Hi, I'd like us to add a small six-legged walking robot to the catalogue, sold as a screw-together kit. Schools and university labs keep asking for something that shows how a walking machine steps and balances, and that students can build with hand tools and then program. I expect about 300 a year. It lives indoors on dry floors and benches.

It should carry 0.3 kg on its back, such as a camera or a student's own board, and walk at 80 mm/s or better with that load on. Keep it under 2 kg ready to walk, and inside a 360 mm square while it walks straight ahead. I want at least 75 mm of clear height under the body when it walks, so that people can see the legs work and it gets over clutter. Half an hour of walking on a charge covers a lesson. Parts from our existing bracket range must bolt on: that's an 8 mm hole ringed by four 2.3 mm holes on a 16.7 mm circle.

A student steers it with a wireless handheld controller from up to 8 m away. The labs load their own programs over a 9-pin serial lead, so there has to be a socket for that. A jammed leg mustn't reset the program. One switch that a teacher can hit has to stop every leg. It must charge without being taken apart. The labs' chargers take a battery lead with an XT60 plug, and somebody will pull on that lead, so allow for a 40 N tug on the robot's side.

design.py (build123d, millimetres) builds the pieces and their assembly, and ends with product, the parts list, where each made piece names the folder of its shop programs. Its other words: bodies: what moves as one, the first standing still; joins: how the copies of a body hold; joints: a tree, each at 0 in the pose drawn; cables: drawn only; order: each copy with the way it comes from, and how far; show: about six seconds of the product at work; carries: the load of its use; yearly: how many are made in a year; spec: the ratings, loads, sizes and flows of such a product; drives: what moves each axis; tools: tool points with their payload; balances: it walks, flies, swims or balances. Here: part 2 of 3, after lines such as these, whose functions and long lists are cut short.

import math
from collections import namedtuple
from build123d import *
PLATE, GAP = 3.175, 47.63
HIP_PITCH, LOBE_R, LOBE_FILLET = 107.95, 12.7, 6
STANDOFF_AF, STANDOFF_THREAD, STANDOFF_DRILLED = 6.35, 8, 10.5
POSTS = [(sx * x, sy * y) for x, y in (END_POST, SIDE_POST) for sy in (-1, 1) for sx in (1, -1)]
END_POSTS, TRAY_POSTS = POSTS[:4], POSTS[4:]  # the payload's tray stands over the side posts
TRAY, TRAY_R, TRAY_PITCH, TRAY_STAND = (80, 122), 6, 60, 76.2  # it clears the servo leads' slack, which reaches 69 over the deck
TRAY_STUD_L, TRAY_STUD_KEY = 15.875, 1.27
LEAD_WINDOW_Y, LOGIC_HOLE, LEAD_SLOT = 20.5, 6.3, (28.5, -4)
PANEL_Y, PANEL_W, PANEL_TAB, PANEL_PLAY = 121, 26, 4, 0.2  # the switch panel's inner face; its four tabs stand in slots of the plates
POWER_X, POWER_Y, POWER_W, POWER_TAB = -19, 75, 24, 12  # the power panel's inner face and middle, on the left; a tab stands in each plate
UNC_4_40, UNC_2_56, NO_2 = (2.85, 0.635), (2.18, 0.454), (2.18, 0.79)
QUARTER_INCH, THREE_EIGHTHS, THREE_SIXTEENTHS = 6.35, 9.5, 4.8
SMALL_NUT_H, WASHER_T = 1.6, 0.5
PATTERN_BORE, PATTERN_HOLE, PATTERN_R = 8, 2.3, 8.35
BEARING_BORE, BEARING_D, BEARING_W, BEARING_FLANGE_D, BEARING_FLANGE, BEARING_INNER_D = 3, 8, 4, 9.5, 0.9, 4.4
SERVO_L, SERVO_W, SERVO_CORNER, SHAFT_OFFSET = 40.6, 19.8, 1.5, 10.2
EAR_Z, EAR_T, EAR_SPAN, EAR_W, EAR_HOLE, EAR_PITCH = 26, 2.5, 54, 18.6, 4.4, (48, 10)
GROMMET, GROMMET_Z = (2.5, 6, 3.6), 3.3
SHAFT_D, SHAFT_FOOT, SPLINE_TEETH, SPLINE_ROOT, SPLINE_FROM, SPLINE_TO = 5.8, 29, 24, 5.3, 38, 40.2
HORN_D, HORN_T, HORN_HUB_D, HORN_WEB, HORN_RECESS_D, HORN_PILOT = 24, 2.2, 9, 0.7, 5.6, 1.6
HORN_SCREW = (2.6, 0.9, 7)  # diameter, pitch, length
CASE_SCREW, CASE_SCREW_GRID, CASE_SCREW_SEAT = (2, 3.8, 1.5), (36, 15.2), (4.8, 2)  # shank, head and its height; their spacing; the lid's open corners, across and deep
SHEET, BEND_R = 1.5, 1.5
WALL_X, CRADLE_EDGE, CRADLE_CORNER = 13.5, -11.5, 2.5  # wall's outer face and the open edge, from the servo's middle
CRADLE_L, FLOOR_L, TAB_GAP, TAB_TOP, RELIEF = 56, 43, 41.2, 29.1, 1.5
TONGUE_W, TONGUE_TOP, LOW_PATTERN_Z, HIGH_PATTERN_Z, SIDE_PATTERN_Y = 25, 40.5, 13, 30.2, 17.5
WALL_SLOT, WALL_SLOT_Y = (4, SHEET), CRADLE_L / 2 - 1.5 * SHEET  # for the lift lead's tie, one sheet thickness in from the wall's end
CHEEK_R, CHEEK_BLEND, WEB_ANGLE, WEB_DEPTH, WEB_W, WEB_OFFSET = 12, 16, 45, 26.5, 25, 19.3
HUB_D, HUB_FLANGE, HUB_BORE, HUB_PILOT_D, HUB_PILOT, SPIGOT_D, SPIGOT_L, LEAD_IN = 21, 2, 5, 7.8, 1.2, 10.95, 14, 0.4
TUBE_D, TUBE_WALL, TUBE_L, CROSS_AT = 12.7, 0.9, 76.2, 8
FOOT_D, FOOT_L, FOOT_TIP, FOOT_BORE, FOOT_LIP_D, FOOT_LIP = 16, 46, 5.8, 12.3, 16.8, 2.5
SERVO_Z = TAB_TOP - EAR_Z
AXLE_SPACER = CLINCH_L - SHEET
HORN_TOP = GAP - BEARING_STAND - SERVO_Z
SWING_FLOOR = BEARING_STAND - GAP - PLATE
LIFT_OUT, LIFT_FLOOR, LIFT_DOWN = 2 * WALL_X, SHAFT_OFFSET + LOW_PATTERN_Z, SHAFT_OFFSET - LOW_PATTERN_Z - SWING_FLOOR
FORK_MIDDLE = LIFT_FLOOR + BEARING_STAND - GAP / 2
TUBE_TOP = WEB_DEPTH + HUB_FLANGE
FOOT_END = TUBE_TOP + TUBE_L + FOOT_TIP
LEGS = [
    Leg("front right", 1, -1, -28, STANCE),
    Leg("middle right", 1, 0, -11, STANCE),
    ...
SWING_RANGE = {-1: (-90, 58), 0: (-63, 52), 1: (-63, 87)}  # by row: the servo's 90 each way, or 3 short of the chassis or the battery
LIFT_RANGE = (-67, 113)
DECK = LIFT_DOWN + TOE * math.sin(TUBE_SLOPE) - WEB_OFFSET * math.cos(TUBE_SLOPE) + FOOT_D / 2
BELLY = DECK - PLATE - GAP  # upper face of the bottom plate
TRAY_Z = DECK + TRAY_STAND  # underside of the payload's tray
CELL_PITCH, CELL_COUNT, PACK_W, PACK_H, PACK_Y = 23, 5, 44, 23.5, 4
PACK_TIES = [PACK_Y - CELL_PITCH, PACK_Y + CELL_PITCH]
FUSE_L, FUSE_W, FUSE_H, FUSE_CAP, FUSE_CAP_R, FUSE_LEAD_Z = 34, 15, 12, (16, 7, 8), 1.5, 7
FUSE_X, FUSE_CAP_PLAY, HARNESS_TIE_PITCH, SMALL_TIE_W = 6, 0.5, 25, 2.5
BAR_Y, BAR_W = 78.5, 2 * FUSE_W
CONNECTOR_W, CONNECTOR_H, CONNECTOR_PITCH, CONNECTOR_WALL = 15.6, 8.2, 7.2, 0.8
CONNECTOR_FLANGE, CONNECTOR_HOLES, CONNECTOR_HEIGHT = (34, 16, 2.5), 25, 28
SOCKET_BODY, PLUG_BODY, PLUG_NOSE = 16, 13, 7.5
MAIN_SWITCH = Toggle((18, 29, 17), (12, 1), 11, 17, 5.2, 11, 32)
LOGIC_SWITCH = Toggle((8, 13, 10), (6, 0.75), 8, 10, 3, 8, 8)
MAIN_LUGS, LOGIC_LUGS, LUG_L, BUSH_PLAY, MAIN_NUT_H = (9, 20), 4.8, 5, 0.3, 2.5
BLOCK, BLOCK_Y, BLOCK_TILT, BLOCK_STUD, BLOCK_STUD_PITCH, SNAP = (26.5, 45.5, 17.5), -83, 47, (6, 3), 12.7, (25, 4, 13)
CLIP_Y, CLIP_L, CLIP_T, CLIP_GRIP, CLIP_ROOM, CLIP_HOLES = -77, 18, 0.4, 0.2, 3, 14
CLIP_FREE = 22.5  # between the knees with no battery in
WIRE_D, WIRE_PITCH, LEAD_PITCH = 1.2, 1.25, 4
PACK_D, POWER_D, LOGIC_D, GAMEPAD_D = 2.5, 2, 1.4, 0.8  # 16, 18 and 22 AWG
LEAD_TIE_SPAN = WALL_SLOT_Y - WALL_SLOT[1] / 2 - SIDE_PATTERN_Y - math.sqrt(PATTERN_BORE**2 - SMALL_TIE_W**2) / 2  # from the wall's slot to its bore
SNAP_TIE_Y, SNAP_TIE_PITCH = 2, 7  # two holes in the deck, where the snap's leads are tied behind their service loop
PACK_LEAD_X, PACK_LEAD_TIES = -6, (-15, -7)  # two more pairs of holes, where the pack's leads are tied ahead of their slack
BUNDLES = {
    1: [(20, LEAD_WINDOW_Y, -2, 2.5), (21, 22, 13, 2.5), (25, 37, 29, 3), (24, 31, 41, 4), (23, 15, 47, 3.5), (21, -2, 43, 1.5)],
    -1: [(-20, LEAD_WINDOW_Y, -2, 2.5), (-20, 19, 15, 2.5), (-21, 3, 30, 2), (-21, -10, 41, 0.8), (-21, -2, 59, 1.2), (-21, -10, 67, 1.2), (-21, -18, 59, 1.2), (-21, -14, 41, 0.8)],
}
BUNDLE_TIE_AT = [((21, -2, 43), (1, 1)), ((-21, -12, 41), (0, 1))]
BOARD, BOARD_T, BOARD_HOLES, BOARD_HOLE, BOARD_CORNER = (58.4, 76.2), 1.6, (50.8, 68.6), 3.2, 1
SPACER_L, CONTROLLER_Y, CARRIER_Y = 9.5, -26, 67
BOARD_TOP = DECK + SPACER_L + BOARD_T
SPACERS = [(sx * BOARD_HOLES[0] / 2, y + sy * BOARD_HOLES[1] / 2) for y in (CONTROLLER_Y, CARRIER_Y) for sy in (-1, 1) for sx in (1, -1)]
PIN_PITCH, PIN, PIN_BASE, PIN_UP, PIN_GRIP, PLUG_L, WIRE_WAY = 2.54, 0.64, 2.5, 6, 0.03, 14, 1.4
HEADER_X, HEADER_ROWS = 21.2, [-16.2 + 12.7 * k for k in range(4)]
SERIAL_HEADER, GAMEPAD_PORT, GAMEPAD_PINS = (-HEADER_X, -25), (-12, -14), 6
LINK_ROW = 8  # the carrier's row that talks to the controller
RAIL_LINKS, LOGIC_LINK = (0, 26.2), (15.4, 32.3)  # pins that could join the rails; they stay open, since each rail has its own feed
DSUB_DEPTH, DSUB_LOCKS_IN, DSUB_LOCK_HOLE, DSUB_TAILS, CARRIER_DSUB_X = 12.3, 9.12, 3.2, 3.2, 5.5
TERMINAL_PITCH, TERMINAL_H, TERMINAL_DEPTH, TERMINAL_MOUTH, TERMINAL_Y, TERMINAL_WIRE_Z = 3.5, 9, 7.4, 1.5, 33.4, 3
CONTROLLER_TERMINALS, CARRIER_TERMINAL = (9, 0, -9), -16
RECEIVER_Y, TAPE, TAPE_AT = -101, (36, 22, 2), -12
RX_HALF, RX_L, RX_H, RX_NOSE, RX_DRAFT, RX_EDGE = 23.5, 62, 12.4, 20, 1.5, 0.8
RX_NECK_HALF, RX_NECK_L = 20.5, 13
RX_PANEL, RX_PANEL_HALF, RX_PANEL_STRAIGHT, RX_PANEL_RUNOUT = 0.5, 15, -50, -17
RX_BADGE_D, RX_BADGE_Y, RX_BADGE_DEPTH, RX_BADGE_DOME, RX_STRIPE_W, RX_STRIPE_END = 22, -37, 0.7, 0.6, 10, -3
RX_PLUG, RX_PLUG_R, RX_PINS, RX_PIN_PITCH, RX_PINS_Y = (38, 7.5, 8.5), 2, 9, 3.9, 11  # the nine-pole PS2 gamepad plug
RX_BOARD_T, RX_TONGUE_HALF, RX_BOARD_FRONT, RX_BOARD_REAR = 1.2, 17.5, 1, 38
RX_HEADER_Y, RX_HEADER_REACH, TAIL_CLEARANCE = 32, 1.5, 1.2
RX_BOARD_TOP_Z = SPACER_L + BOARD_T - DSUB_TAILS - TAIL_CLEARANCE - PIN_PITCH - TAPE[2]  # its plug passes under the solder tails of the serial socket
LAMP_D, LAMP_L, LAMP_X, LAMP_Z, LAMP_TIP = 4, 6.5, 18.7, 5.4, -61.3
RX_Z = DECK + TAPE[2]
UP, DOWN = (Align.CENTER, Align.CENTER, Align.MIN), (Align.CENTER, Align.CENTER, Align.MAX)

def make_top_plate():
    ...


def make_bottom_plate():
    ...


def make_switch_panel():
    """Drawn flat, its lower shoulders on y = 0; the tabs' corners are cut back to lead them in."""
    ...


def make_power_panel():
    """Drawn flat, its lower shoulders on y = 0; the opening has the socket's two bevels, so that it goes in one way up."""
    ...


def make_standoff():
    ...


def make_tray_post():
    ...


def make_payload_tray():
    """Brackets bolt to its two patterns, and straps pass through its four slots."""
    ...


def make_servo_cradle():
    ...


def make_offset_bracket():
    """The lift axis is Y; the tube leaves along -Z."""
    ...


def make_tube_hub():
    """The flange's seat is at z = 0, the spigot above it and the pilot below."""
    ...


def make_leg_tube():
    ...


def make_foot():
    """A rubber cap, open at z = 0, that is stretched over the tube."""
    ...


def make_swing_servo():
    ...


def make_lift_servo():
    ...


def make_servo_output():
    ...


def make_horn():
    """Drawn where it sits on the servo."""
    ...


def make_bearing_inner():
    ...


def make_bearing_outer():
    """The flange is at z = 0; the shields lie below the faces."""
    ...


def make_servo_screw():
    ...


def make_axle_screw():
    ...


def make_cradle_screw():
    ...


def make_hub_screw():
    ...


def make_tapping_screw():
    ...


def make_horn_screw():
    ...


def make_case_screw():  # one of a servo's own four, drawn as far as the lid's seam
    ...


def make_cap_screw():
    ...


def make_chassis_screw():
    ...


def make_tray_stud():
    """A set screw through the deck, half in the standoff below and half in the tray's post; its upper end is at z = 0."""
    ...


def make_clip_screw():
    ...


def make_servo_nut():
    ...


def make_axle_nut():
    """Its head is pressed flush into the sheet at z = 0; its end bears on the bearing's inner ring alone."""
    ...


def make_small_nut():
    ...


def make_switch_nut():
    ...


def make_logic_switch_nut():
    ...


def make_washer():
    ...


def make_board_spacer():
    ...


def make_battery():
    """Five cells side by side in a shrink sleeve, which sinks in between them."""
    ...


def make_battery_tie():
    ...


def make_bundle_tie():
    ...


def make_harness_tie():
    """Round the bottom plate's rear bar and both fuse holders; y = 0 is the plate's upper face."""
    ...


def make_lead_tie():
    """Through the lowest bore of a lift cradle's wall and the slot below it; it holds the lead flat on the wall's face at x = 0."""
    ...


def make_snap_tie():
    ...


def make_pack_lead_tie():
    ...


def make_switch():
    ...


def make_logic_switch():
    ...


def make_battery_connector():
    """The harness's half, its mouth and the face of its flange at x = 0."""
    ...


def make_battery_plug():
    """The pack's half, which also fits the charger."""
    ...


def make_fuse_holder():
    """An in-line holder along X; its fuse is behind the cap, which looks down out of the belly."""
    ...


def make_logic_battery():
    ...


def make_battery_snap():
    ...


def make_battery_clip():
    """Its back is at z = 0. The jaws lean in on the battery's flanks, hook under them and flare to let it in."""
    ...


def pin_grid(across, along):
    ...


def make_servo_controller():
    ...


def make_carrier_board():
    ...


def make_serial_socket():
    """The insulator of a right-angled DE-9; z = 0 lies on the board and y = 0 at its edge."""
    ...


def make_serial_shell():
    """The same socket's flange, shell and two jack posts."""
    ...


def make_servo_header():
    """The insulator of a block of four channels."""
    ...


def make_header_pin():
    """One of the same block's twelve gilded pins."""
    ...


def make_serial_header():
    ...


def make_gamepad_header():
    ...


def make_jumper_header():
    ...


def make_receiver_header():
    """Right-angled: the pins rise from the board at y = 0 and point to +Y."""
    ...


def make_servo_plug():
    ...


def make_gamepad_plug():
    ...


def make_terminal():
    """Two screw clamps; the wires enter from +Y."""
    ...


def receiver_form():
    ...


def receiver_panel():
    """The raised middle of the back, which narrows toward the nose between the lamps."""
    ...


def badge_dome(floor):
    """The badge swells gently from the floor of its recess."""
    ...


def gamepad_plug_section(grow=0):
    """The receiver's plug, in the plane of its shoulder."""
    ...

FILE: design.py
def make_receiver():
    """The gamepad's own receiver, a sealed unit with its plug behind."""
    floor = RX_H + RX_PANEL - RX_BADGE_DEPTH
    with BuildPart() as case:
        add(receiver_form())
        add(receiver_panel())
        with BuildSketch(Plane.XY.offset(floor)):  # a sunk round badge and the stripe behind it
            with Locations((0, RX_BADGE_Y)):
                Circle(RX_BADGE_D / 2)
                Rectangle(RX_STRIPE_W, RX_STRIPE_END - RX_BADGE_Y, align=(Align.CENTER, Align.MIN))
        extrude(amount=2 * RX_BADGE_DEPTH, mode=Mode.SUBTRACT)
        add(badge_dome(floor))
        extrude(gamepad_plug_section(), -1)
        extrude(gamepad_plug_section(), RX_PLUG[2])
        chamfer(case.edges().group_by(Axis.Y)[-1], LEAD_IN)
        with Locations(*[Plane((x, LAMP_TIP + LAMP_L, LAMP_Z), z_dir=(0, -1, 0)) for x in (LAMP_X, -LAMP_X)]):
            Cylinder(LAMP_D / 2, RX_NOSE, align=UP, mode=Mode.SUBTRACT)
    return case.part


def make_lamp():
    """One of the same unit's two lamps, its tip at the origin."""
    with BuildPart() as lamp:
        with Locations(Plane((0, LAMP_D / 2, 0), z_dir=(0, 1, 0))):
            Cylinder(LAMP_D / 2, LAMP_L - LAMP_D / 2, align=UP)
            Sphere(LAMP_D / 2)
    return lamp.part


def make_receiver_socket():
    """A right-angled PS2 gamepad socket, drawn where it sits on the adapter board."""
    with BuildPart() as socket:
        with Locations((0, 0, RX_BOARD_TOP_Z)):
            Box(2 * RX_NECK_HALF, RX_NECK_L, RX_H - RX_BOARD_TOP_Z, align=(Align.CENTER, Align.MIN, Align.MIN))
        fillet(socket.edges().group_by(Axis.Z)[-1].sort_by(Axis.Y)[1:], RX_EDGE)
        extrude(gamepad_plug_section(-PIN_GRIP), RX_PLUG[2], mode=Mode.SUBTRACT)
    return socket.part


def make_receiver_board():
    with BuildPart() as board:
        with BuildSketch():
            with Locations((0, RX_BOARD_FRONT)):
                RectangleRounded(2 * RX_TONGUE_HALF, RX_BOARD_REAR - RX_BOARD_FRONT, BOARD_CORNER, align=(Align.CENTER, Align.MIN))
        extrude(amount=RX_BOARD_T)
    return board.part


def make_receiver_pad():
    """Hook-and-loop tape: the receiver lifts off, which brings its lead's plug to hand and lets a serial lead into the controller."""
    with BuildPart() as tape:
        Box(*TAPE, align=UP)
    return tape.part


# ---------------------------------------------------------------- places

OUT, REAR, RISE = Vector(1, 0, 0), Vector(0, 1, 0), Vector(0, 0, 1)


def way(leg, direction):
    """A direction given outward, rearward and up from a hip, in the product's frame; the left legs mirror the right."""
    turned = Vector(direction).rotate(Axis.Z, leg.swing)
    return Vector(leg.side * turned.X, turned.Y, turned.Z)


def spot(leg, point):
    """The same for a point, measured from where the swing axis leaves the deck."""
    return Vector(leg.side * HIP_PITCH / 2, leg.row * HIP_PITCH, DECK) + way(leg, point)


def place(leg, point, z_dir, x_dir):
    return Plane(spot(leg, point), way(leg, x_dir), way(leg, z_dir)).location


def along_tube(leg):
    return OUT.rotate(Axis.Y, WEB_ANGLE + leg.lift)


def across_tube(leg):
    return RISE.rotate(Axis.Y, WEB_ANGLE + leg.lift)


def on_tube(leg, depth):
    """On the tube's axis, so far beyond the lift axis, with Z toward the foot."""
    point = Vector(LIFT_OUT, FORK_MIDDLE, -LIFT_DOWN) + along_tube(leg) * depth + across_tube(leg) * WEB_OFFSET
    return place(leg, point, along_tube(leg), across_tube(leg))


def swing_axle(leg):
    """On the axis at the cradle's underside, with Z toward the horn and X along the servo."""
    return place(leg, (0, 0, SWING_FLOOR), RISE, REAR)


def lift_axle(leg):
    return place(leg, (LIFT_OUT, LIFT_FLOOR, -LIFT_DOWN), -REAR, RISE)


def swing_horn(leg):
    return Location(spot(leg, (0, 0, SWING_FLOOR + SERVO_Z)), (0, 0, 90))


def lift_horn(leg):
    return place(leg, (LIFT_OUT, LIFT_FLOOR - SERVO_Z, -LIFT_DOWN), -REAR, across_tube(leg))


FLIP = Rot(180, 0, 0)
DIAGONAL = PATTERN_R * math.sqrt(0.5)
AXLES = [axle(leg) for leg in LEGS for axle in (swing_axle, lift_axle)]
BEARINGS = [at * FLIP * Pos(0, 0, AXLE_SPACER) for at in AXLES]
HORNS = [horn(leg) for leg in LEGS for horn in (swing_horn, lift_horn)]
CRADLES = [at for leg in LEGS for at in (place(leg, (0, SHAFT_OFFSET, SWING_FLOOR), RISE, OUT), place(leg, (LIFT_OUT, LIFT_FLOOR, SHAFT_OFFSET - LIFT_DOWN), -REAR, -OUT))]
CRADLE_BOLTS = [place(leg, (WALL_X, SHAFT_OFFSET + k * DIAGONAL, SWING_FLOOR + LOW_PATTERN_Z + k * DIAGONAL), -OUT, REAR) for leg in LEGS for k in (1, -1)]
EAR_BOLTS = [axle * Pos(SHAFT_OFFSET + sx * EAR_PITCH[0] / 2, sy * EAR_PITCH[1] / 2, TAB_TOP) * Rot(0, 0, 90) for axle in AXLES for sx in (-1, 1) for sy in (-1, 1)]
CASE_BOLTS = [[axle * Pos(SHAFT_OFFSET, 0, SERVO_Z + CASE_SCREW_SEAT[1]) * at * FLIP for axle in AXLES[joint::2] for at in GridLocations(*CASE_SCREW_GRID, 2, 2)] for joint in (0, 1)]
HORN_BOLTS = [horn * Pos(k * PATTERN_R, 0, HORN_TOP + (PLATE, SHEET)[n % 2]) for n, horn in enumerate(HORNS) for k in (1, -1)]
FORKS = [place(leg, (LIFT_OUT, FORK_MIDDLE, -LIFT_DOWN), -along_tube(leg), across_tube(leg)) for leg in LEGS]
HUB_BOLTS = [on_tube(leg, WEB_DEPTH) * Pos(0, k * PATTERN_R) for leg in LEGS for k in (1, -1)]
CROSS_BOLTS = [on_tube(leg, TUBE_TOP + CROSS_AT) * Pos(TUBE_D / 2, 0) * Rot(0, 90, 0) for leg in LEGS]

CONTROLLER, CARRIER, RECEIVER = Pos(0, CONTROLLER_Y, BOARD_TOP), Pos(0, CARRIER_Y, BOARD_TOP), Pos(0, RECEIVER_Y, RX_Z)
RX_BOARD_TOP = RECEIVER * Pos(0, 0, RX_BOARD_TOP_Z)
HEADERS = [CONTROLLER * Pos(side * HEADER_X, y) for side in (1, -1) for y in HEADER_ROWS] + [CARRIER * Pos(-HEADER_X, y) for y in HEADER_ROWS]
PIN_ROWS = [y + row for y in reversed(HEADER_ROWS) for _, row in reversed(pin_grid(1, 4))]  # sixteen channels, rear to front
SERVO_PLUGS = [CONTROLLER * Pos(side * HEADER_X, y, PIN_BASE) for side in (1, -1) for y in PIN_ROWS[:6]]
LINK_PLUGS = [CONTROLLER * Pos(*SERIAL_HEADER, PIN_BASE), CARRIER * Pos(-HEADER_X, PIN_ROWS[LINK_ROW], PIN_BASE)]
GAMEPAD_HEADER = CARRIER * Pos(*GAMEPAD_PORT) * Rot(0, 0, 90)
GAMEPAD_PLUGS = [RX_BOARD_TOP * Pos(0, RX_HEADER_Y + RX_HEADER_REACH + PIN_BASE, PIN_PITCH / 2) * Rot(-90, 0, 0), GAMEPAD_HEADER * Pos(0, 0, PIN_BASE)]
TERMINALS = [CONTROLLER * Pos(x, TERMINAL_Y) for x in CONTROLLER_TERMINALS] + [CARRIER * Pos(CARRIER_TERMINAL, TERMINAL_Y)]
SERIAL_SOCKETS = [CONTROLLER * Pos(0, -BOARD[1] / 2), CARRIER * Pos(CARRIER_DSUB_X, BOARD[1] / 2) * Rot(0, 0, 180)]
JUMPERS = [CONTROLLER * Pos(*RAIL_LINKS) * Pos(x, y) for x, y in pin_grid(1, 2)] + [CONTROLLER * Pos(*LOGIC_LINK) * Rot(0, 0, 90)]
PANEL = Plane((0, PANEL_Y, BELLY), -OUT, REAR).location
SWITCHES = [PANEL * Pos(0, MAIN_SWITCH.height), PANEL * Pos(0, LOGIC_SWITCH.height) * Rot(0, 0, 90)]
FUSES = [Pos(FUSE_X, BAR_Y + side * FUSE_W / 2, BELLY) for side in (-1, 1)]
HARNESS_TIES = [Plane((FUSE_X + side * HARNESS_TIE_PITCH / 2, BAR_Y, BELLY), REAR, OUT).location for side in (-1, 1)]
POWER_PANEL = Plane((POWER_X, POWER_Y, BELLY), -REAR, -OUT).location
CONNECTOR = Pos(POWER_X - PLATE - CONNECTOR_FLANGE[2], POWER_Y, BELLY + CONNECTOR_HEIGHT) * Rot(90, 0, 0)
CONNECTOR_BOLTS = [POWER_PANEL * Pos(0, CONNECTOR_HEIGHT + side * CONNECTOR_HOLES / 2) for side in (1, -1)]
SNAP_TIE = Plane((0, SNAP_TIE_Y, DECK - PLATE), OUT, -REAR).location
PACK_LEAD_TIE_PLACES = [Plane((PACK_LEAD_X, y, DECK - PLATE), OUT, -REAR).location for y in PACK_LEAD_TIES]
CLIP = Pos(0, CLIP_Y, DECK - PLATE)
CLIP_BOLTS = [CLIP * Pos(side * CLIP_HOLES / 2, 0) for side in (1, -1)]
BLOCK_END = Pos(0, BLOCK_Y + BLOCK[1] / 2, DECK - PLATE - CLIP_T - CLIP_ROOM - BLOCK[2] / 2)
LEAD_TIE_AT = Vector(WALL_X, LIFT_FLOOR - LOW_PATTERN_Z, SHAFT_OFFSET - LIFT_DOWN - WALL_SLOT_Y + (WALL_SLOT[1] + LEAD_TIE_SPAN) / 2)
LEAD_TIES = [place(leg, LEAD_TIE_AT, -REAR * leg.side, OUT) for leg in LEGS]
BUNDLE_TIES = [Plane((x, y, DECK + z), (1, 0, 0), (0, *heading)).location for (x, y, z), heading in BUNDLE_TIE_AT]

if __name__ == "__main__":
    standoff, chassis_screw, cap_screw, board_spacer = make_standoff(), make_chassis_screw(), make_cap_screw(), make_board_spacer()
    cradle, bracket, hub, tube, foot = make_servo_cradle(), make_offset_bracket(), make_tube_hub(), make_leg_tube(), make_foot()
    swing_servo, lift_servo, output, horn, horn_screw = make_swing_servo(), make_lift_servo(), make_servo_output(), make_horn(), make_horn_screw()
    inner, outer, axle_screw = make_bearing_inner(), make_bearing_outer(), make_axle_screw()
    servo_screw, washer, servo_nut, axle_nut, small_nut = make_servo_screw(), make_washer(), make_servo_nut(), make_axle_nut(), make_small_nut()
    cradle_screw, hub_screw, tapping_screw, clip_screw = make_cradle_screw(), make_hub_screw(), make_tapping_screw(), make_clip_screw()
    header, header_pin, servo_plug, gamepad_plug, terminal = make_servo_header(), make_header_pin(), make_servo_plug(), make_gamepad_plug(), make_terminal()
    serial_socket, serial_shell, jumper_header, fuse_holder = make_serial_socket(), make_serial_shell(), make_jumper_header(), make_fuse_holder()
    lamp, battery_tie, bundle_tie, lead_tie = make_lamp(), make_battery_tie(), make_bundle_tie(), make_lead_tie()
    harness_tie, case_screw = make_harness_tie(), make_case_screw()
    tray_stud, tray_post, pack_lead_tie = make_tray_stud(), make_tray_post(), make_pack_lead_tie()
    assembly = Compound(children=[
        Pos(0, 0, BELLY - PLATE) * make_bottom_plate(),  # Bottom plate-1
        Pos(0, 0, DECK - PLATE) * make_top_plate(),  # Top plate-1
        *[Pos(x, y, BELLY) * standoff for x, y in POSTS],  # Standoff
        *[Pos(x, y, BELLY - PLATE) * FLIP * chassis_screw for x, y in POSTS],  # Chassis screw
        *[Pos(x, y, DECK) * chassis_screw for x, y in END_POSTS],  # Chassis screw
        *[Pos(x, y, TRAY_Z + PLATE) * chassis_screw for x, y in TRAY_POSTS],  # Chassis screw
        *[Pos(x, y, DECK + QUARTER_INCH) * tray_stud for x, y in TRAY_POSTS],  # Tray stud
        *[Pos(x, y, DECK) * tray_post for x, y in TRAY_POSTS],  # Tray post
        Pos(0, 0, TRAY_Z) * make_payload_tray(),  # Payload tray-1
        *[at * cradle for at in CRADLES],  # Servo cradle
        *[at * Pos(0, 0, SHEET) * cradle_screw for at in CRADLE_BOLTS],  # Cradle screw
        *[at * Pos(0, 0, -SHEET) * FLIP * small_nut for at in CRADLE_BOLTS],  # Small nut
        *[at * Pos(0, 0, BEARING_W) * axle_screw for at in BEARINGS],  # Axle screw
        *[at * inner for at in BEARINGS],  # Bearing inner ring
        *[at * outer for at in BEARINGS],  # Bearing outer ring
        *[at * Pos(0, 0, SHEET) * FLIP * axle_nut for at in AXLES],  # Axle nut
        *[at * Pos(0, 0, SERVO_Z) * swing_servo for at in AXLES[::2]],  # Swing servo
        *[at * case_screw for at in CASE_BOLTS[0]],  # Swing case screw
        *[at * output for at in HORNS[::2]],  # Swing output
        *[at * Pos(0, 0, SERVO_Z) * lift_servo for at in AXLES[1::2]],  # Lift servo
        *[at * case_screw for at in CASE_BOLTS[1]],  # Lift case screw
        *[at * output for at in HORNS[1::2]],  # Lift output
        *[at * horn for at in HORNS],  # Horn
        *[at * Pos(0, 0, SPLINE_TO + HORN_WEB) * horn_screw for at in HORNS],  # Horn screw
        *[at * tapping_screw for at in HORN_BOLTS],  # Tapping screw
        *[at * Pos(0, 0, EAR_T) * washer for at in EAR_BOLTS],  # Servo washer
        *[at * Pos(0, 0, EAR_T + WASHER_T) * servo_screw for at in EAR_BOLTS],  # Servo screw
        *[at * Pos(0, 0, -SHEET) * FLIP * servo_nut for at in EAR_BOLTS],  # Servo nut
        *[at * bracket for at in FORKS],  # Offset bracket
        *[on_tube(leg, WEB_DEPTH) * hub for leg in LEGS],  # Tube hub
        *[at * Pos(0, 0, HUB_FLANGE) * hub_screw for at in HUB_BOLTS],  # Hub screw
        *[at * Pos(0, 0, -SHEET) * FLIP * small_nut for at in HUB_BOLTS],  # Small nut
        *[on_tube(leg, TUBE_TOP) * tube for leg in LEGS],  # Leg tube
        *[at * cap_screw for at in CROSS_BOLTS],  # Cap screw
        *[on_tube(leg, FOOT_END - FOOT_L) * foot for leg in LEGS],  # Foot
        *[at * lead_tie for at in LEAD_TIES],  # Lead tie
        Pos(0, PACK_Y, BELLY) * make_battery(),  # Battery-1
        *[Location((0, y, BELLY + (PACK_H - PLATE) / 2), (90, 0, 0)) * battery_tie for y in PACK_TIES],  # Battery tie
        POWER_PANEL * make_power_panel(),  # Power panel-1
        CONNECTOR * make_battery_connector(),  # Battery connector-1
        *[at * Pos(0, 0, PLATE + CONNECTOR_FLANGE[2]) * servo_screw for at in CONNECTOR_BOLTS],  # Servo screw
        *[at * FLIP * servo_nut for at in CONNECTOR_BOLTS],  # Servo nut
        CONNECTOR * make_battery_plug(),  # Battery plug-1
        *[at * fuse_holder for at in FUSES],  # Fuse holder
        *[at * harness_tie for at in HARNESS_TIES],  # Harness tie
        PANEL * make_switch_panel(),  # Switch panel-1
        SWITCHES[0] * make_switch(),  # Switch-1
        SWITCHES[0] * Pos(0, 0, PLATE) * make_switch_nut(),  # Switch nut-1
        SWITCHES[1] * make_logic_switch(),  # Logic switch-1
        SWITCHES[1] * Pos(0, 0, PLATE) * make_logic_switch_nut(),  # Logic switch nut-1
        CLIP * make_battery_clip(),  # Battery clip-1
        *[at * Pos(0, 0, PLATE) * clip_screw for at in CLIP_BOLTS],  # Clip screw
        *[at * Pos(0, 0, -CLIP_T) * FLIP * small_nut for at in CLIP_BOLTS],  # Small nut
        BLOCK_END * make_logic_battery(),  # Logic battery-1
        BLOCK_END * make_battery_snap(),  # Battery snap-1
        SNAP_TIE * make_snap_tie(),  # Snap tie-1
        *[at * pack_lead_tie for at in PACK_LEAD_TIE_PLACES],  # Pack lead tie
        *[Pos(x, y, DECK) * board_spacer for x, y in SPACERS],  # Board spacer
        *[Pos(x, y, DECK - PLATE) * FLIP * cap_screw for x, y in SPACERS],  # Cap screw
        *[Pos(x, y, BOARD_TOP) * cap_screw for x, y in SPACERS],  # Cap screw
        CONTROLLER * Pos(0, 0, -BOARD_T) * make_servo_controller(),  # Servo controller-1
        CARRIER * Pos(0, 0, -BOARD_T) * make_carrier_board(),  # Carrier board-1
        *[at * header for at in HEADERS],  # Servo header
        *[at * Pos(x, y) * header_pin for at in HEADERS for x, y in pin_grid(3, 4)],  # Header pin
        CONTROLLER * Pos(*SERIAL_HEADER) * make_serial_header(),  # Serial header-1
        *[at * terminal for at in TERMINALS],  # Screw terminal
        *[at * serial_socket for at in SERIAL_SOCKETS],  # Serial socket
        *[at * serial_shell for at in SERIAL_SOCKETS],  # Serial shell
        *[at * jumper_header for at in JUMPERS],  # Jumper header
        *[at * servo_plug for at in SERVO_PLUGS + LINK_PLUGS],  # Servo plug
        GAMEPAD_HEADER * make_gamepad_header(),  # Gamepad header-1
        *[at * gamepad_plug for at in GAMEPAD_PLUGS],  # Gamepad plug
        *[at * bundle_tie for at in BUNDLE_TIES],  # Bundle tie
        Pos(0, RECEIVER_Y + TAPE_AT, DECK) * make_receiver_pad(),  # Receiver pad-1
        RECEIVER * make_receiver(),  # Receiver-1
        *[RECEIVER * Pos(x, LAMP_TIP, LAMP_Z) * lamp for x in (LAMP_X, -LAMP_X)],  # Lamp
        RECEIVER * make_receiver_socket(),  # Receiver socket-1
        RX_BOARD_TOP * Pos(0, 0, -RX_BOARD_T) * make_receiver_board(),  # Receiver board-1
        RX_BOARD_TOP * Pos(0, RX_HEADER_Y) * make_receiver_header(),  # Receiver header-1
    ])


# ---------------------------------------------------------------- product

def copies(piece, *numbers):
    return [f"{piece}-{n}" for n in numbers]


def share(piece, each, index, after=0):
    """The copies that fall to one leg or joint, of a piece that has so many in each."""
    return copies(piece, *range(after + each * index + 1, after + each * (index + 1) + 1))


def whole_unit(copy):
    """A connector together with its metal parts, where these are drawn apart."""
    piece, n = copy.rsplit("-", 1)
    return [copy, *{"Servo header": share("Header pin", 12, int(n) - 1), "Serial socket": copies("Serial shell", n)}.get(piece, [])]


def thread(size, start, end, male=True):
    return {"male": male, "d": size[0], "pitch": size[1], "from": start, "to": end}


def bought_screw(name, size, length, finish, cuts=False):
    return {"bought": name, "material": "steel", "finish": finish, "threads": [thread((size[0], -size[1] if cuts else size[1]), [0, 0, 0], [0, 0, -length])]}


def bought_nut(name, size, height, **more):
    return {"bought": name, "material": "steel", "finish": "zinc steel", "threads": [thread(size, [0, 0, 0], [0, 0, height], False)], **more}


def made(folder, material, finish, **more):
    return {"folder": folder, "material": material, "finish": finish, **more}


def unit(name, material, finish, grams, **more):
    return {"bought": name, "material": material, "finish": finish, "grams": grams, **more}


BLACK, ANODISED, PCB_GREEN = "black plastic", "black anodised", "#12a045 plastic"
SWING_UNIT, LIFT_UNIT = "Hitec HS-422 servo 4.8-6 V 0.40 Nm 0.8 A stall, with lead", "Hitec HS-645MG servo 4.8-6 V 0.94 Nm 2 A stall, with lead"
BEARING_UNIT, SERIAL_UNIT, HEADER_UNIT = "flanged ball bearing F693ZZ 3x8x4", "right-angle D-sub socket DE-9 with jack posts", "pin header 3x4 2.54 mm 3 A"
RECEIVER_UNIT = "2.4 GHz receiver 3.3 V 30 mA of a wireless PS2 gamepad, sold paired with its pad"
OUTPUT_THREAD = [thread(HORN_SCREW, [0, 0, SPLINE_TO], [0, 0, SPLINE_TO - HORN_SCREW[2]], False)]  # in the nylon output the screw forms its own thread
PATCH = ", nylon locking patch"  # a dry lock against shaking, since locking fluid cracks polycarbonate
HUB_CROSS_Z = HUB_FLANGE + CROSS_AT

PIECES = {
    "Bottom plate": made("bottom_plate", "PC", "#1b2321 plastic"),
    "Top plate": made("top_plate", "PC", "#1b2321 plastic"),
    "Switch panel": made("switch_panel", "PC", "#1b2321 plastic"),
    "Power panel": made("power_panel", "PC", "#1b2321 plastic"),
    "Payload tray": made("payload_tray", "PC", "#1b2321 plastic"),
    "Tray post": made("tray_post", "aluminium 6061-T6", "aluminium", threads=[thread(UNC_4_40, [0, 0, 0], [0, 0, STANDOFF_THREAD], False), thread(UNC_4_40, [0, 0, TRAY_STAND], [0, 0, TRAY_STAND - STANDOFF_THREAD], False)]),
    "Standoff": made("standoff", "aluminium 6061-T6", "aluminium", threads=[thread(UNC_4_40, [0, 0, 0], [0, 0, STANDOFF_THREAD], False), thread(UNC_4_40, [0, 0, GAP], [0, 0, GAP - STANDOFF_THREAD], False)]),
    "Servo cradle": made("servo_cradle", "aluminium 5052-H32", ANODISED),
    "Offset bracket": made("offset_bracket", "aluminium 5052-H32", ANODISED),
    "Tube hub": made("tube_hub", "aluminium 6061-T6", "aluminium", threads=[thread(UNC_4_40, [SPIGOT_D / 2, 0, HUB_CROSS_Z], [HUB_BORE / 2, 0, HUB_CROSS_Z], False)]),
    "Leg tube": made("leg_tube", "aluminium 6061-T6", "aluminium"),
    "Foot": made("foot", "rubber NR", "black rubber"),
    "Servo controller": made("servo_controller", "FR4", PCB_GREEN),
    "Carrier board": made("carrier_board", "FR4", PCB_GREEN),
    "Receiver board": made("receiver_board", "FR4", PCB_GREEN),
    "Swing servo": unit(SWING_UNIT, "PA6", BLACK, 45),
    "Swing output": unit(SWING_UNIT, "PA6", "white plastic", 0.4, threads=OUTPUT_THREAD),
    "Lift servo": unit(LIFT_UNIT, "PA6", BLACK, 52),
    "Lift output": unit(LIFT_UNIT, "steel", "steel", 2, threads=OUTPUT_THREAD),
    "Swing case screw": {"bought": SWING_UNIT, "material": "steel", "finish": "nickel"},
    "Lift case screw": {"bought": LIFT_UNIT, "material": "steel", "finish": "nickel"},
    "Horn": unit("round servo horn 24 mm, 24-tooth spline", "PA6", "white plastic", 1.3),
    "Horn screw": bought_screw("servo horn screw 2.6x7", HORN_SCREW, HORN_SCREW[2], "blackened steel"),
    # One shielded bearing, drawn as its two rings without balls
    "Bearing inner ring": unit(BEARING_UNIT, "steel", "steel", 0.3),
    "Bearing outer ring": unit(BEARING_UNIT, "steel", "steel", 0.7),
    "Axle screw": bought_screw("button head socket screw M3x8" + PATCH, (3, 0.5), 8, "zinc steel"),
    "Axle nut": {"bought": "STANDOFF M3x3", "finish": "zinc steel"},
    "Servo screw": bought_screw("pan head screw M3x10" + PATCH, (3, 0.5), 10, "zinc steel"),
    "Servo washer": {"bought": "ISO7089 M3", "finish": "zinc steel"},
    "Servo nut": {"bought": "ISO4032 M3", "finish": "zinc steel"},
    "Cradle screw": bought_screw("pan head screw 2-56 x 3/16" + PATCH, UNC_2_56, THREE_SIXTEENTHS, "zinc steel"),
    "Hub screw": bought_screw("socket cap screw 2-56 x 1/4" + PATCH, UNC_2_56, QUARTER_INCH, "zinc steel"),
    "Small nut": bought_nut("hexagon nut 2-56", UNC_2_56, SMALL_NUT_H),
    "Tapping screw": bought_screw("pan head tapping screw No. 2 x 1/4", NO_2, QUARTER_INCH, "blackened steel", cuts=True),
    "Cap screw": bought_screw("socket cap screw 4-40 x 1/4" + PATCH, UNC_4_40, QUARTER_INCH, "blackened steel"),
    "Chassis screw": bought_screw("button head socket screw 4-40 x 3/8" + PATCH, UNC_4_40, THREE_EIGHTHS, "blackened steel"),
    "Clip screw": bought_screw("pan head screw 2-56 x 1/4" + PATCH, UNC_2_56, QUARTER_INCH, "blackened steel"),
    "Tray stud": bought_screw("socket set screw 4-40 x 5/8" + PATCH, UNC_4_40, TRAY_STUD_L, "blackened steel"),
    "Board spacer": bought_nut("aluminium hexagon spacer 4-40 x 3/8", UNC_4_40, SPACER_L, material="aluminium 6061-T6", finish=ANODISED),
    "Battery": unit("NiMH battery pack 6 V 2800 mAh, five sub-C cells, with 200 mm leads", "PVC", "#10b850 plastic", 300),
    "Battery tie": unit("releasable cable tie 3.6 x 200", "PA6", BLACK, 0.8, flexible=True),
    "Switch": unit("toggle switch DPST, 15 A a pole at 30 V DC", "steel", "nickel", 30, threads=[thread(MAIN_SWITCH.thread, [0, 0, 0], [0, 0, MAIN_SWITCH.bush])]),
    "Switch nut": bought_nut("panel nut M12x1", MAIN_SWITCH.thread, MAIN_NUT_H),
    "Logic switch": unit("miniature toggle switch SPST, 3 A at 30 V DC", "steel", "nickel", 4, threads=[thread(LOGIC_SWITCH.thread, [0, 0, 0], [0, 0, LOGIC_SWITCH.bush])]),
    "Logic switch nut": bought_nut("panel nut M6x0.75", LOGIC_SWITCH.thread, SMALL_NUT_H),
    "Logic battery": unit("alkaline battery 9 V 550 mAh, 6LR61", "steel", "#202020 paint", 46),
    "Battery snap": unit("9 V snap connector with 300 mm leads", "PP", BLACK, 2),
    "Battery clip": unit(f"spring clip for a 9 V battery, with end stops and hooked jaws, {CLIP_FREE} apart when free", "spring steel", "nickel", 5, flexible=True),
    "Servo header": unit(HEADER_UNIT, "PBT-GF30", BLACK, 0.4),
    "Header pin": {"bought": HEADER_UNIT, "material": "brass", "finish": "brass"},
    "Serial header": unit("pin header 1x3 2.54 mm 3 A", "PBT-GF30", "#2a2620 plastic", 0.3),
    "Jumper header": unit("pin header 1x2 2.54 mm 3 A", "PBT-GF30", "#2a2620 plastic", 0.2),
    "Serial socket": unit(SERIAL_UNIT, "PBT-GF30", BLACK, 4),
    "Serial shell": unit(SERIAL_UNIT, "steel", "nickel", 4),
    "Receiver header": unit("right-angle pin header 1x6 2.54 mm 3 A", "PBT-GF30", "#2a2620 plastic", 0.5),
    "Screw terminal": unit("screw terminal block PT 1,5/2-3,5-H, 2-pole 17.5 A", "PA6", "#3fb04a plastic", 1.5),
    "Servo plug": unit("servo lead plug 3-pole 2.54 mm 3 A", "PA6", BLACK, 0.5),
    "Gamepad header": unit("pin header 1x6 2.54 mm 3 A", "PBT-GF30", "#2a2620 plastic", 0.5),
    "Gamepad plug": unit("crimp plug 6-pole 2.54 mm", "PA6", BLACK, 0.9),
    "Bundle tie": unit("cable tie 2.5 x 100", "PA6", BLACK, 0.2),
    "Lead tie": unit("cable tie 2.5 x 100", "PA6", BLACK, 0.1),

    "Battery connector": unit("XT60E-M panel-mount connector 2-pole 30 A, harness half", "PA6", "#e6c81e plastic", 4),
    "Battery plug": unit("XT60 connector 2-pole 30 A, battery half", "PA6", "#e6c81e plastic", 4),
    "Fuse holder": unit("in-line holder with mini blade fuse 10 A", "PVC", BLACK, 6),
    "Harness tie": unit("cable tie 2.5 x 140", "PA6", BLACK, 0.3, flexible=True),
    "Snap tie": unit("cable tie 2.5 x 100", "PA6", BLACK, 0.1),
    "Pack lead tie": unit("cable tie 2.5 x 100", "PA6", BLACK, 0.1),
    "Receiver": unit(RECEIVER_UNIT, "ABS", "#303335 plastic", 18),
    "Lamp": unit(RECEIVER_UNIT, "acrylic", "#c81e46 plastic", 0.1),
    "Receiver socket": unit("right-angle PS2 gamepad socket 9-pole", "PBT-GF30", "#303335 plastic", 4),
    "Receiver pad": unit("self-adhesive hook-and-loop tape, low profile, both halves", "PA6", "black fabric", 0.6),
}


def joint_hardware(n):
    """What stays with the cradle of joint n, counted from 0: swing, lift, swing, lift and so on."""
    single = [f"{piece}-{n + 1}" for piece in ("Servo cradle", "Axle screw", "Bearing inner ring", "Axle nut")]
    return single + [name for piece in ("Servo washer", "Servo screw", "Servo nut") for name in share(piece, 4, n)]


BODIES, JOINTS, DRIVES = {"chassis": ["Bottom plate-1", "Top plate-1", "Payload tray-1"]}, [], []
for i, leg in enumerate(LEGS):
    n, hip, shin = i + 1, f"{leg.name} hip", f"{leg.name} leg"
    BODIES[hip] = [*joint_hardware(2 * i), *joint_hardware(2 * i + 1), f"Swing servo-{n}", f"Lift servo-{n}", f"Lead tie-{n}", *share("Cradle screw", 2, i), *share("Small nut", 2, i),
                   *share("Swing case screw", 4, i), *share("Lift case screw", 4, i)]
    BODIES[shin] = [*[f"{piece}-{n}" for piece in ("Offset bracket", "Tube hub", "Leg tube", "Cap screw", "Foot", "Lift output")],
                    *[f"{piece}-{2 * n}" for piece in ("Horn", "Horn screw", "Bearing outer ring")],
                    *share("Tapping screw", 2, 2 * i + 1), *share("Hub screw", 2, i), *share("Small nut", 2, i, after=12)]
    JOINTS += [
        {"name": f"{leg.name} swing", "type": "hinge", "on": "chassis", "moves": hip, "at": spot(leg, (0, 0, -PLATE)), "axis": [0, 0, leg.side], "range": [end - leg.swing for end in SWING_RANGE[leg.row]]},
        {"name": f"{leg.name} lift", "type": "hinge", "on": hip, "moves": shin, "at": spot(leg, (LIFT_OUT, FORK_MIDDLE, -LIFT_DOWN)), "axis": way(leg, REAR) * leg.side, "range": [end - leg.lift for end in LIFT_RANGE]},
    ]
    # Peak is the stall torque at 6 V; half of it is taken as the running figure. With the payload on, a tripod's lone leg bears 10.6 N:
    # the gait keeps its foot 31 to 37 outside the lift axis, which is 0.33 to 0.39 N m. Standing low on six feet, each asks 0.26 N m;
    # rising from there drags the feet inward for one second, at 0.5 to 0.7 N m with a friction of 1.
    DRIVES += [
        {"joint": f"{leg.name} swing", "by": [f"Swing servo-{n}", f"Swing output-{n}"], "rated": 0.2, "peak": 0.4, "speed": 375, "brake": False},
        {"joint": f"{leg.name} lift", "by": [f"Lift servo-{n}", f"Lift output-{n}"], "rated": 0.47, "peak": 0.94, "speed": 300, "brake": False},
    ]

JOINS = [
    *[[f"Bearing outer ring-{2 * n - 1}", "Bottom plate-1", "press"] for n in range(1, 7)],
    *[[f"Bearing outer ring-{2 * n}", f"Offset bracket-{n}", "press"] for n in range(1, 7)],
    *[[f"Axle nut-{n}", f"Servo cradle-{n}", "press"] for n in range(1, 13)],
    *[[f"Foot-{n}", f"Leg tube-{n}", "press"] for n in range(1, 7)],
    *[[tie, piece, "tie"] for tie in copies("Battery tie", 1, 2) for piece in ("Battery-1", "Bottom plate-1")],
    *[[f"Lead tie-{n}", f"Servo cradle-{2 * n}", "tie"] for n in range(1, 7)],
    *[[tie, piece, "tie"] for tie in copies("Harness tie", 1, 2) for piece in ("Fuse holder-1", "Fuse holder-2", "Bottom plate-1")],
    ["Snap tie-1", "Top plate-1", "tie"],
    *[[tie, "Top plate-1", "tie"] for tie in copies("Pack lead tie", 1, 2)],
    ["Battery clip-1", "Logic battery-1", "clamp"],
    *[["Receiver pad-1", piece, "glue"] for piece in ("Top plate-1", "Receiver-1")],  # each half's own adhesive; the two halves are drawn as one
]
SOLDERED = {
    "Servo controller-1": [*share("Servo header", 8, 0), "Serial header-1", *share("Screw terminal", 3, 0), *share("Jumper header", 3, 0), "Serial socket-1"],
    "Carrier board-1": [*share("Servo header", 4, 2), "Gamepad header-1", "Screw terminal-4", "Serial socket-2"],
    "Receiver board-1": ["Receiver header-1", "Receiver socket-1"],
}
# A connector is soldered by tails that pass through the board; it is drawn standing on its pads
JOINS += [[copy, board, "solder"] for board, parts in SOLDERED.items() for part in parts for copy in whole_unit(part) if not copy.startswith("Serial shell")]
# The middle pin of each plug's channel; a block has four channels of three pins, counted from its front.
CHANNEL_PINS = [48 * (side + 1) - 3 * k - 1 for side in (0, 1) for k in range(6)] + [None, 144 - 3 * LINK_ROW - 1]
PLUGGED = {f"Servo plug-{n}": f"Header pin-{pin}" if pin else "Serial header-1" for n, pin in enumerate(CHANNEL_PINS, 1)}
PLUGGED |= {"Gamepad plug-1": "Receiver header-1", "Gamepad plug-2": "Gamepad header-1"}
PLUGGED |= {"Receiver-1": "Receiver socket-1", "Battery plug-1": "Battery connector-1", "Battery snap-1": "Logic battery-1"}
JOINS += [[housing, pins, "press"] for housing, pins in PLUGGED.items()]  # sprung contacts grip every pin and pull off by hand


# Order of assembly

def put(names, direction=None, travel=30, **more):
    return {"put": [names] if isinstance(names, str) else names, **({"from": direction, "travel": travel} if direction is not None else {}), **more}


def bearing(n):
    return [f"Bearing inner ring-{n}", f"Bearing outer ring-{n}"]


def servo_steps(kind, i, n, out, toward_horn, along):
    """The servo of joint n (from 1) slides in between its cradle's tabs and is bolted down; then it is centred and gets its horn."""
    servo = [f"{kind} servo-{i + 1}", f"{kind} output-{i + 1}", *share(f"{kind} case screw", 4, i)]
    steps = [put(servo, out, 40), put(share("Servo washer", 4, n - 1), toward_horn, 15), put(share("Servo screw", 4, n - 1), toward_horn, 20)]
    steps += [put(share("Servo nut", 2, 2 * n - 2 + end), path=[toward_horn * -7, along * (50 * end - 25)]) for end in (0, 1)]
    return steps + [put(f"Horn-{n}", toward_horn, 10), put(f"Horn screw-{n}", toward_horn, 12)]


def leg_steps(i, leg):
    n, swing, lift = i + 1, 2 * i + 1, 2 * i + 2
    out, rear, tube_way = way(leg, OUT), way(leg, REAR), way(leg, along_tube(leg))
    return [
        {"group": f"{leg.name} shin", "steps": [
            put(f"Offset bracket-{n}"), put(bearing(lift), -rear, 10),
            put(f"Tube hub-{n}", tube_way), put(share("Hub screw", 2, i), tube_way), put(share("Small nut", 2, i, after=12), -tube_way, 12),
            put(f"Leg tube-{n}", tube_way), put(f"Cap screw-{n}", way(leg, across_tube(leg)), 12), put(f"Foot-{n}", tube_way, 50)]},
        {"group": leg.name, "steps": [
            put(f"Servo cradle-{swing}"), put(f"Axle nut-{swing}", RISE), put(f"Servo cradle-{lift}", out), put(f"Axle nut-{lift}", -rear),
            put(share("Cradle screw", 2, i), -out), put(share("Small nut", 2, i), out),
            *servo_steps("Swing", i, swing, -out, RISE, rear), *servo_steps("Lift", i, lift, out, -rear, RISE),
            put(f"Lead tie-{n}", in_place="tied"), put(f"@{leg.name} shin", tube_way, 60),
            put(f"Axle screw-{lift}", rear, 15), put(share("Tapping screw", 2, lift - 1), -rear, 12)]},
    ]


def mount_leg(i, leg):
    """A leg is set down on its bearing in the bottom plate and screwed from below; the deck comes down on the six horns afterwards."""
    return [put(f"@{leg.name}", RISE, 130), put(f"Axle screw-{2 * i + 1}", -RISE, 15)]


ORDER = [
    *[step for i, leg in enumerate(LEGS) for step in leg_steps(i, leg)],
    *[{"group": board[:-2], "steps": [put(board), *[put(whole_unit(part), RISE, 15) for part in parts]]} for board, parts in SOLDERED.items()],
    {"group": "receiver", "steps": [put(["Receiver-1", "Lamp-1", "Lamp-2"]), put("@Receiver board", REAR, 15), put("Gamepad plug-1", REAR, 12)]},
    {"group": "switches", "steps": [put("Switch panel-1"), put(["Switch-1", "Logic switch-1"], -REAR, 40), put(["Switch nut-1", "Logic switch nut-1"], REAR, 40)]},
    {"group": "power inlet", "steps": [
        put("Power panel-1"), put("Battery connector-1", -OUT), put(share("Servo screw", 2, 0, after=48), -OUT, 15), put(share("Servo nut", 2, 0, after=48), OUT, 15)]},
    {"group": "deck", "steps": [
        put("Top plate-1"), put(share("Board spacer", 8, 0), RISE), put(share("Cap screw", 8, 0, after=6), -RISE, 15),
        put("Battery clip-1", -RISE), put(share("Clip screw", 2, 0), RISE, 15), put(share("Small nut", 2, 0, after=24), -RISE)]},
    put("Bottom plate-1"), *[put(bearing(n), RISE, 12) for n in range(1, 13, 2)], put(share("Standoff", 8, 0), RISE), put(share("Chassis screw", 8, 0), -RISE, 15),
    put("Battery-1", RISE, 60), put(copies("Battery tie", 1, 2), in_place="tied"),
    *[put(name, RISE, 60) for name in copies("Fuse holder", 1, 2)], put(copies("Harness tie", 1, 2), in_place="tied"), put("@power inlet", RISE, 60), put("@switches", RISE, 60),
    *[step for i, leg in enumerate(LEGS) for step in mount_leg(i, leg)],
    put("@deck", RISE, 50), put(share("Chassis screw", 4, 2), RISE, 15), put(share("Tray stud", 4, 0), RISE, 20), put(share("Tray post", 4, 0), RISE), put([name for i in range(6) for name in share("Tapping screw", 2, 2 * i)], RISE, 15),
    put("Snap tie-1", in_place="tied"), put(copies("Pack lead tie", 1, 2), in_place="tied"), put("Receiver pad-1", RISE), put("@receiver", RISE), put("@Servo controller", RISE), put("@Carrier board", RISE), put(share("Cap screw", 8, 1, after=6), RISE, 15),
    put([f"Servo plug-{n}" for n in range(1, 15, 2)], RISE, 12), put([f"Servo plug-{n}" for n in range(2, 15, 2)], RISE, 12), put("Gamepad plug-2", RISE, 12),
    put(copies("Bundle tie", 1, 2), in_place="tied"),
    put("Payload tray-1", RISE), put(share("Chassis screw", 4, 3), RISE, 15),
    # Both batteries are connected last, on the finished robot: the snap is drawn out on its service loop and put on below the belly,
    # and the logic battery goes up aslant through the front V window and swings into its clip.
    {"group": "logic battery", "steps": [put("Logic battery-1"), put("Battery snap-1", REAR, 10)]},
    put("@logic battery", -REAR.rotate(Axis.X, BLOCK_TILT), 60, turn={"at": (BLOCK_END * Pos(0, 0, -BLOCK[2] / 2)).position, "axis": OUT, "angle": BLOCK_TILT}),
    put("Battery plug-1", -OUT, 12),
]


# Cables

def wire(d, colour, stops, start, end):
    """One wire through (body, point) stops, to which a heading may be added; it leaves along start and arrives along end."""
    points = [stop[1] for stop in stops]
    ways = [(b - a).normalized() + (c - b).normalized() for a, b, c in zip(points, points[1:], points[2:])]
    through = [[body, point, (given[0] if given else heading).normalized()] for (body, point, *given), heading in zip(stops, [start, *ways, end])]
    return {"d": d, "finish": f"{colour} plastic", "through": through}


def ribbon(d, colours, stops, start, end, plugs=2):
    """Wires side by side; each stop is (body, the middle, the step from one wire to the next). In a plug they run on to the pins; a single plug is at the end."""
    middle = (len(colours) - 1) / 2
    wires = [wire(d, colour, [(body, point + step * (k - middle), *heading) for body, point, step, *heading in stops], start, end) for k, colour in enumerate(colours)]
    for way_points in (strand["through"] for strand in wires):
        way_points.append(["chassis", way_points[-1][1] + end * (PLUG_L - PIN_UP), end])
        if plugs == 2:
            way_points.insert(0, ["chassis", way_points[0][1] - start * (PLUG_L - PIN_UP), start])
    return wires


def over_deck(x, y, z, step=(0, 0, 0)):
    return "chassis", Vector(x, y, DECK + z), Vector(step)


def plug_stop(at, step):
    return "chassis", (at * Pos(0, 0, PLUG_L)).position, Vector(step)


def bundle_stops(side, column, layer):
    """A lead's place in its side's bundle: three columns, two layers."""
    line, stops = BUNDLES[side], []
    for k, (x, y, z, depth) in enumerate(line):
        before, after = line[max(k - 1, 0)], line[k + 1] if k + 1 < len(line) else (x, y - 3, z - 12)
        normal = Vector(0, after[2] - before[2], before[1] - after[1]).normalized() * depth * layer
        stops.append(over_deck(x + side * column * LEAD_PITCH, y + normal.Y, z + normal.Z, OUT * side * WIRE_PITCH))
    return stops


# A servo's own lead is 300 long; the longer ones include their extension
LEAD_COLOURS = ("#f0d21e", "#d22828", "black")  # signal, supply, ground
GROMMET_OUT = SERVO_L / 2 - SHAFT_OFFSET + GROMMET[0]
# From the grommet, as outward, rearward and up from the hip, each with the step from wire to wire and, at a tight bend, the heading.
SWING_LOOP = [((0, -GROMMET_OUT, SWING_FLOOR + SERVO_Z + GROMMET_Z), OUT), ((-3, -22, -39), OUT)]
# A lift lead stays inside the circle that the fork's web sweeps. It goes round the rear edge of the cradle's wall, is tied flat on its inner face, and leaves
# beside the swing axis, under the bottom plate. Without power the robot sinks on the ends of these six walls: the ties stay 2 and the leads 1 or more above them.
LIFT_EXIT = (LIFT_OUT, LIFT_FLOOR - SERVO_Z - GROMMET_Z, -LIFT_DOWN - GROMMET_OUT)
IN_TIE = LEAD_TIE_AT - OUT * WIRE_D / 2
LIFT_LOOP = [(LIFT_EXIT, OUT), ((24.8, 19.65, -61.8), (1.15, 0.1, 0), (-0.6, 0.8, 0)), ((17.3, 23.2, -59.4), (0, 0.2, 1), (-1, 0, 0.15)),
             (IN_TIE + REAR * 8.5, RISE, -REAR), (IN_TIE - REAR * 2, RISE, -REAR), ((7, 2.5, -58), RISE, -OUT)]
# Swing and lift lead of each row of legs: the way into the body, with slack for the whole swing, and the column and layer in the bundle.
INNER_WAYS = {
    -1: [([(31, -123, -29), (19, -110, -30), (16, -84, -35), (17, -58, -24), (16, -36, -14), (16, 8, -14)], -1, -1),
         ([(40, -101, -58), (35, -84, -58), (24, -68, -54), (21, -59, -32), (20, -30, -14), (20, 8, -14)], 0, -1)],
    0: [([(38, -28, -24), (26, -16, -15), (22.5, 8, -11)], 1, -1),
        ([(40, -1, -58), (*LEAD_SLOT, -52), (26, -6, -30), (15, 2, -22), (14, 22, -22), (23, 29, -14)], 1, 1)],
    1: [([(42, 78, -22), (28, 72, -11), (21, 58, -9), (20, 33, -9)], 0, 1),
        ([(40, 101, -58), (34, 82, -58), (26, 65, -58), (25, 55, -50), (25, 52, -30), (17, 45, -17), (16, 33, -12)], -1, 1)],
}
BEHIND_POWER_PANEL = [(40, 85, -32), (24, 92, -16), (11, 84, -8), (12, 64, -8), (19, 46, -9), (20, 33, -9)]  # the rear left swing lead leaves the pack's plug free


def servo_leads(leg):
    hip, leads = f"{leg.name} hip", []
    loops = ((SWING_LOOP, -way(leg, REAR)), (LIFT_LOOP, -RISE))
    for joint, ((loop, start), (inner, column, layer)) in enumerate(zip(loops, INNER_WAYS[leg.row])):
        socket = SERVO_PLUGS[3 * (1 - leg.side) + 2 * (1 - leg.row) + joint]
        if (leg.side, leg.row, joint) == (-1, 1, 0):
            inner = BEHIND_POWER_PANEL
        stops = [(hip, spot(leg, point), way(leg, step) * WIRE_PITCH, *[way(leg, ahead) for ahead in heading]) for point, step, *heading in loop]
        stops += [over_deck(leg.side * x, y, z, (leg.side * WIRE_PITCH * (k > 0), 0, WIRE_PITCH * (k == 0))) for k, (x, y, z) in enumerate(inner)]
        stops += [*bundle_stops(leg.side, column, layer), plug_stop(socket, OUT * leg.side * PIN_PITCH)]
        leads += ribbon(WIRE_D, LEAD_COLOURS, stops, start, -RISE, plugs=1)
    return leads


def clamp(terminal, pole):
    return "chassis", (TERMINALS[terminal] * Pos(pole * TERMINAL_PITCH / 2, TERMINAL_DEPTH / 2 - TERMINAL_MOUTH, TERMINAL_WIRE_Z)).position


def route(*points):
    return [("chassis", Vector(x, y, DECK + z), *heading) for x, y, z, *heading in points]


def on(at, *point):
    return "chassis", (at * Pos(*point)).position


def socket_end(pole):
    return on(CONNECTOR, SOCKET_BODY, pole * CONNECTOR_PITCH / 2)


def plug_end(pole):
    return on(CONNECTOR, -PLUG_BODY, pole * CONNECTOR_PITCH / 2)


def plug_loop(pole):
    """The half turn in which a lead of the pack reaches its plug."""
    (x, y, z), r = plug_end(pole)[1], 3.1 * PACK_D
    return (x, y - 2 * r, z - DECK, -OUT), (x - r, y - r, z - DECK, REAR)


def pack_end(x):
    """On top of the front cell."""
    return "chassis", Vector(x, PACK_Y - CELL_PITCH * (CELL_COUNT - 1) / 2, BELLY + PACK_H)


def pack_lead(pole):
    """Up to its two ties under the deck, which take a tug, then down to a turn of slack on the pack, which lets the plug come out."""
    x, z, tied = PACK_LEAD_X + pole * PACK_D / 2, 1.5 * pole - 21.5, -PLATE - PACK_D / 2
    ties = [(x, y, tied, REAR) for y in (PACK_LEAD_TIES[0] - SMALL_TIE_W, PACK_LEAD_TIES[1] + SMALL_TIE_W)]
    return [pack_end(x), *route(*ties, (x, 22, z, REAR), (4, 49, z, REAR), (-6, 59, z + 2, -OUT), *plug_loop(pole)), plug_end(pole)]


def fuse_end(fuse, end):
    return on(FUSES[fuse], end * FUSE_L / 2, 0, FUSE_LEAD_Z)


def main_lug(side, level):
    return on(SWITCHES[0], -side * MAIN_LUGS[0] / 2, level * MAIN_LUGS[1] / 2, -MAIN_SWITCH.body[2] - LUG_L)


def logic_lug(side):
    return on(SWITCHES[1], 0, side * LOGIC_LUGS / 2, -LOGIC_SWITCH.body[2] - LUG_L)


def snap_end(pole):
    return on(BLOCK_END, pole * LOGIC_D / 2, SNAP[1])


def snap_lead(pole):
    """From the snap to its tie: a service loop, folded twice over the pack, lets the snap come 50 below the belly."""
    x, tied = pole * LOGIC_D / 2, -PLATE - LOGIC_D / 2
    folds = [(-39, -24.5, REAR), (-10, -24.5, REAR), (-5.3, -19.8, RISE), (-10, -15, -REAR), (-42, -15, -REAR), (-46.7, -10.3, RISE), (-42, -5.5, REAR)]
    return [snap_end(pole), *route(*[(x, *fold) for fold in folds], *[(x, SNAP_TIE_Y + end * SMALL_TIE_W, tied, REAR) for end in (-1, 1)])]


RED = LEAD_COLOURS[1]
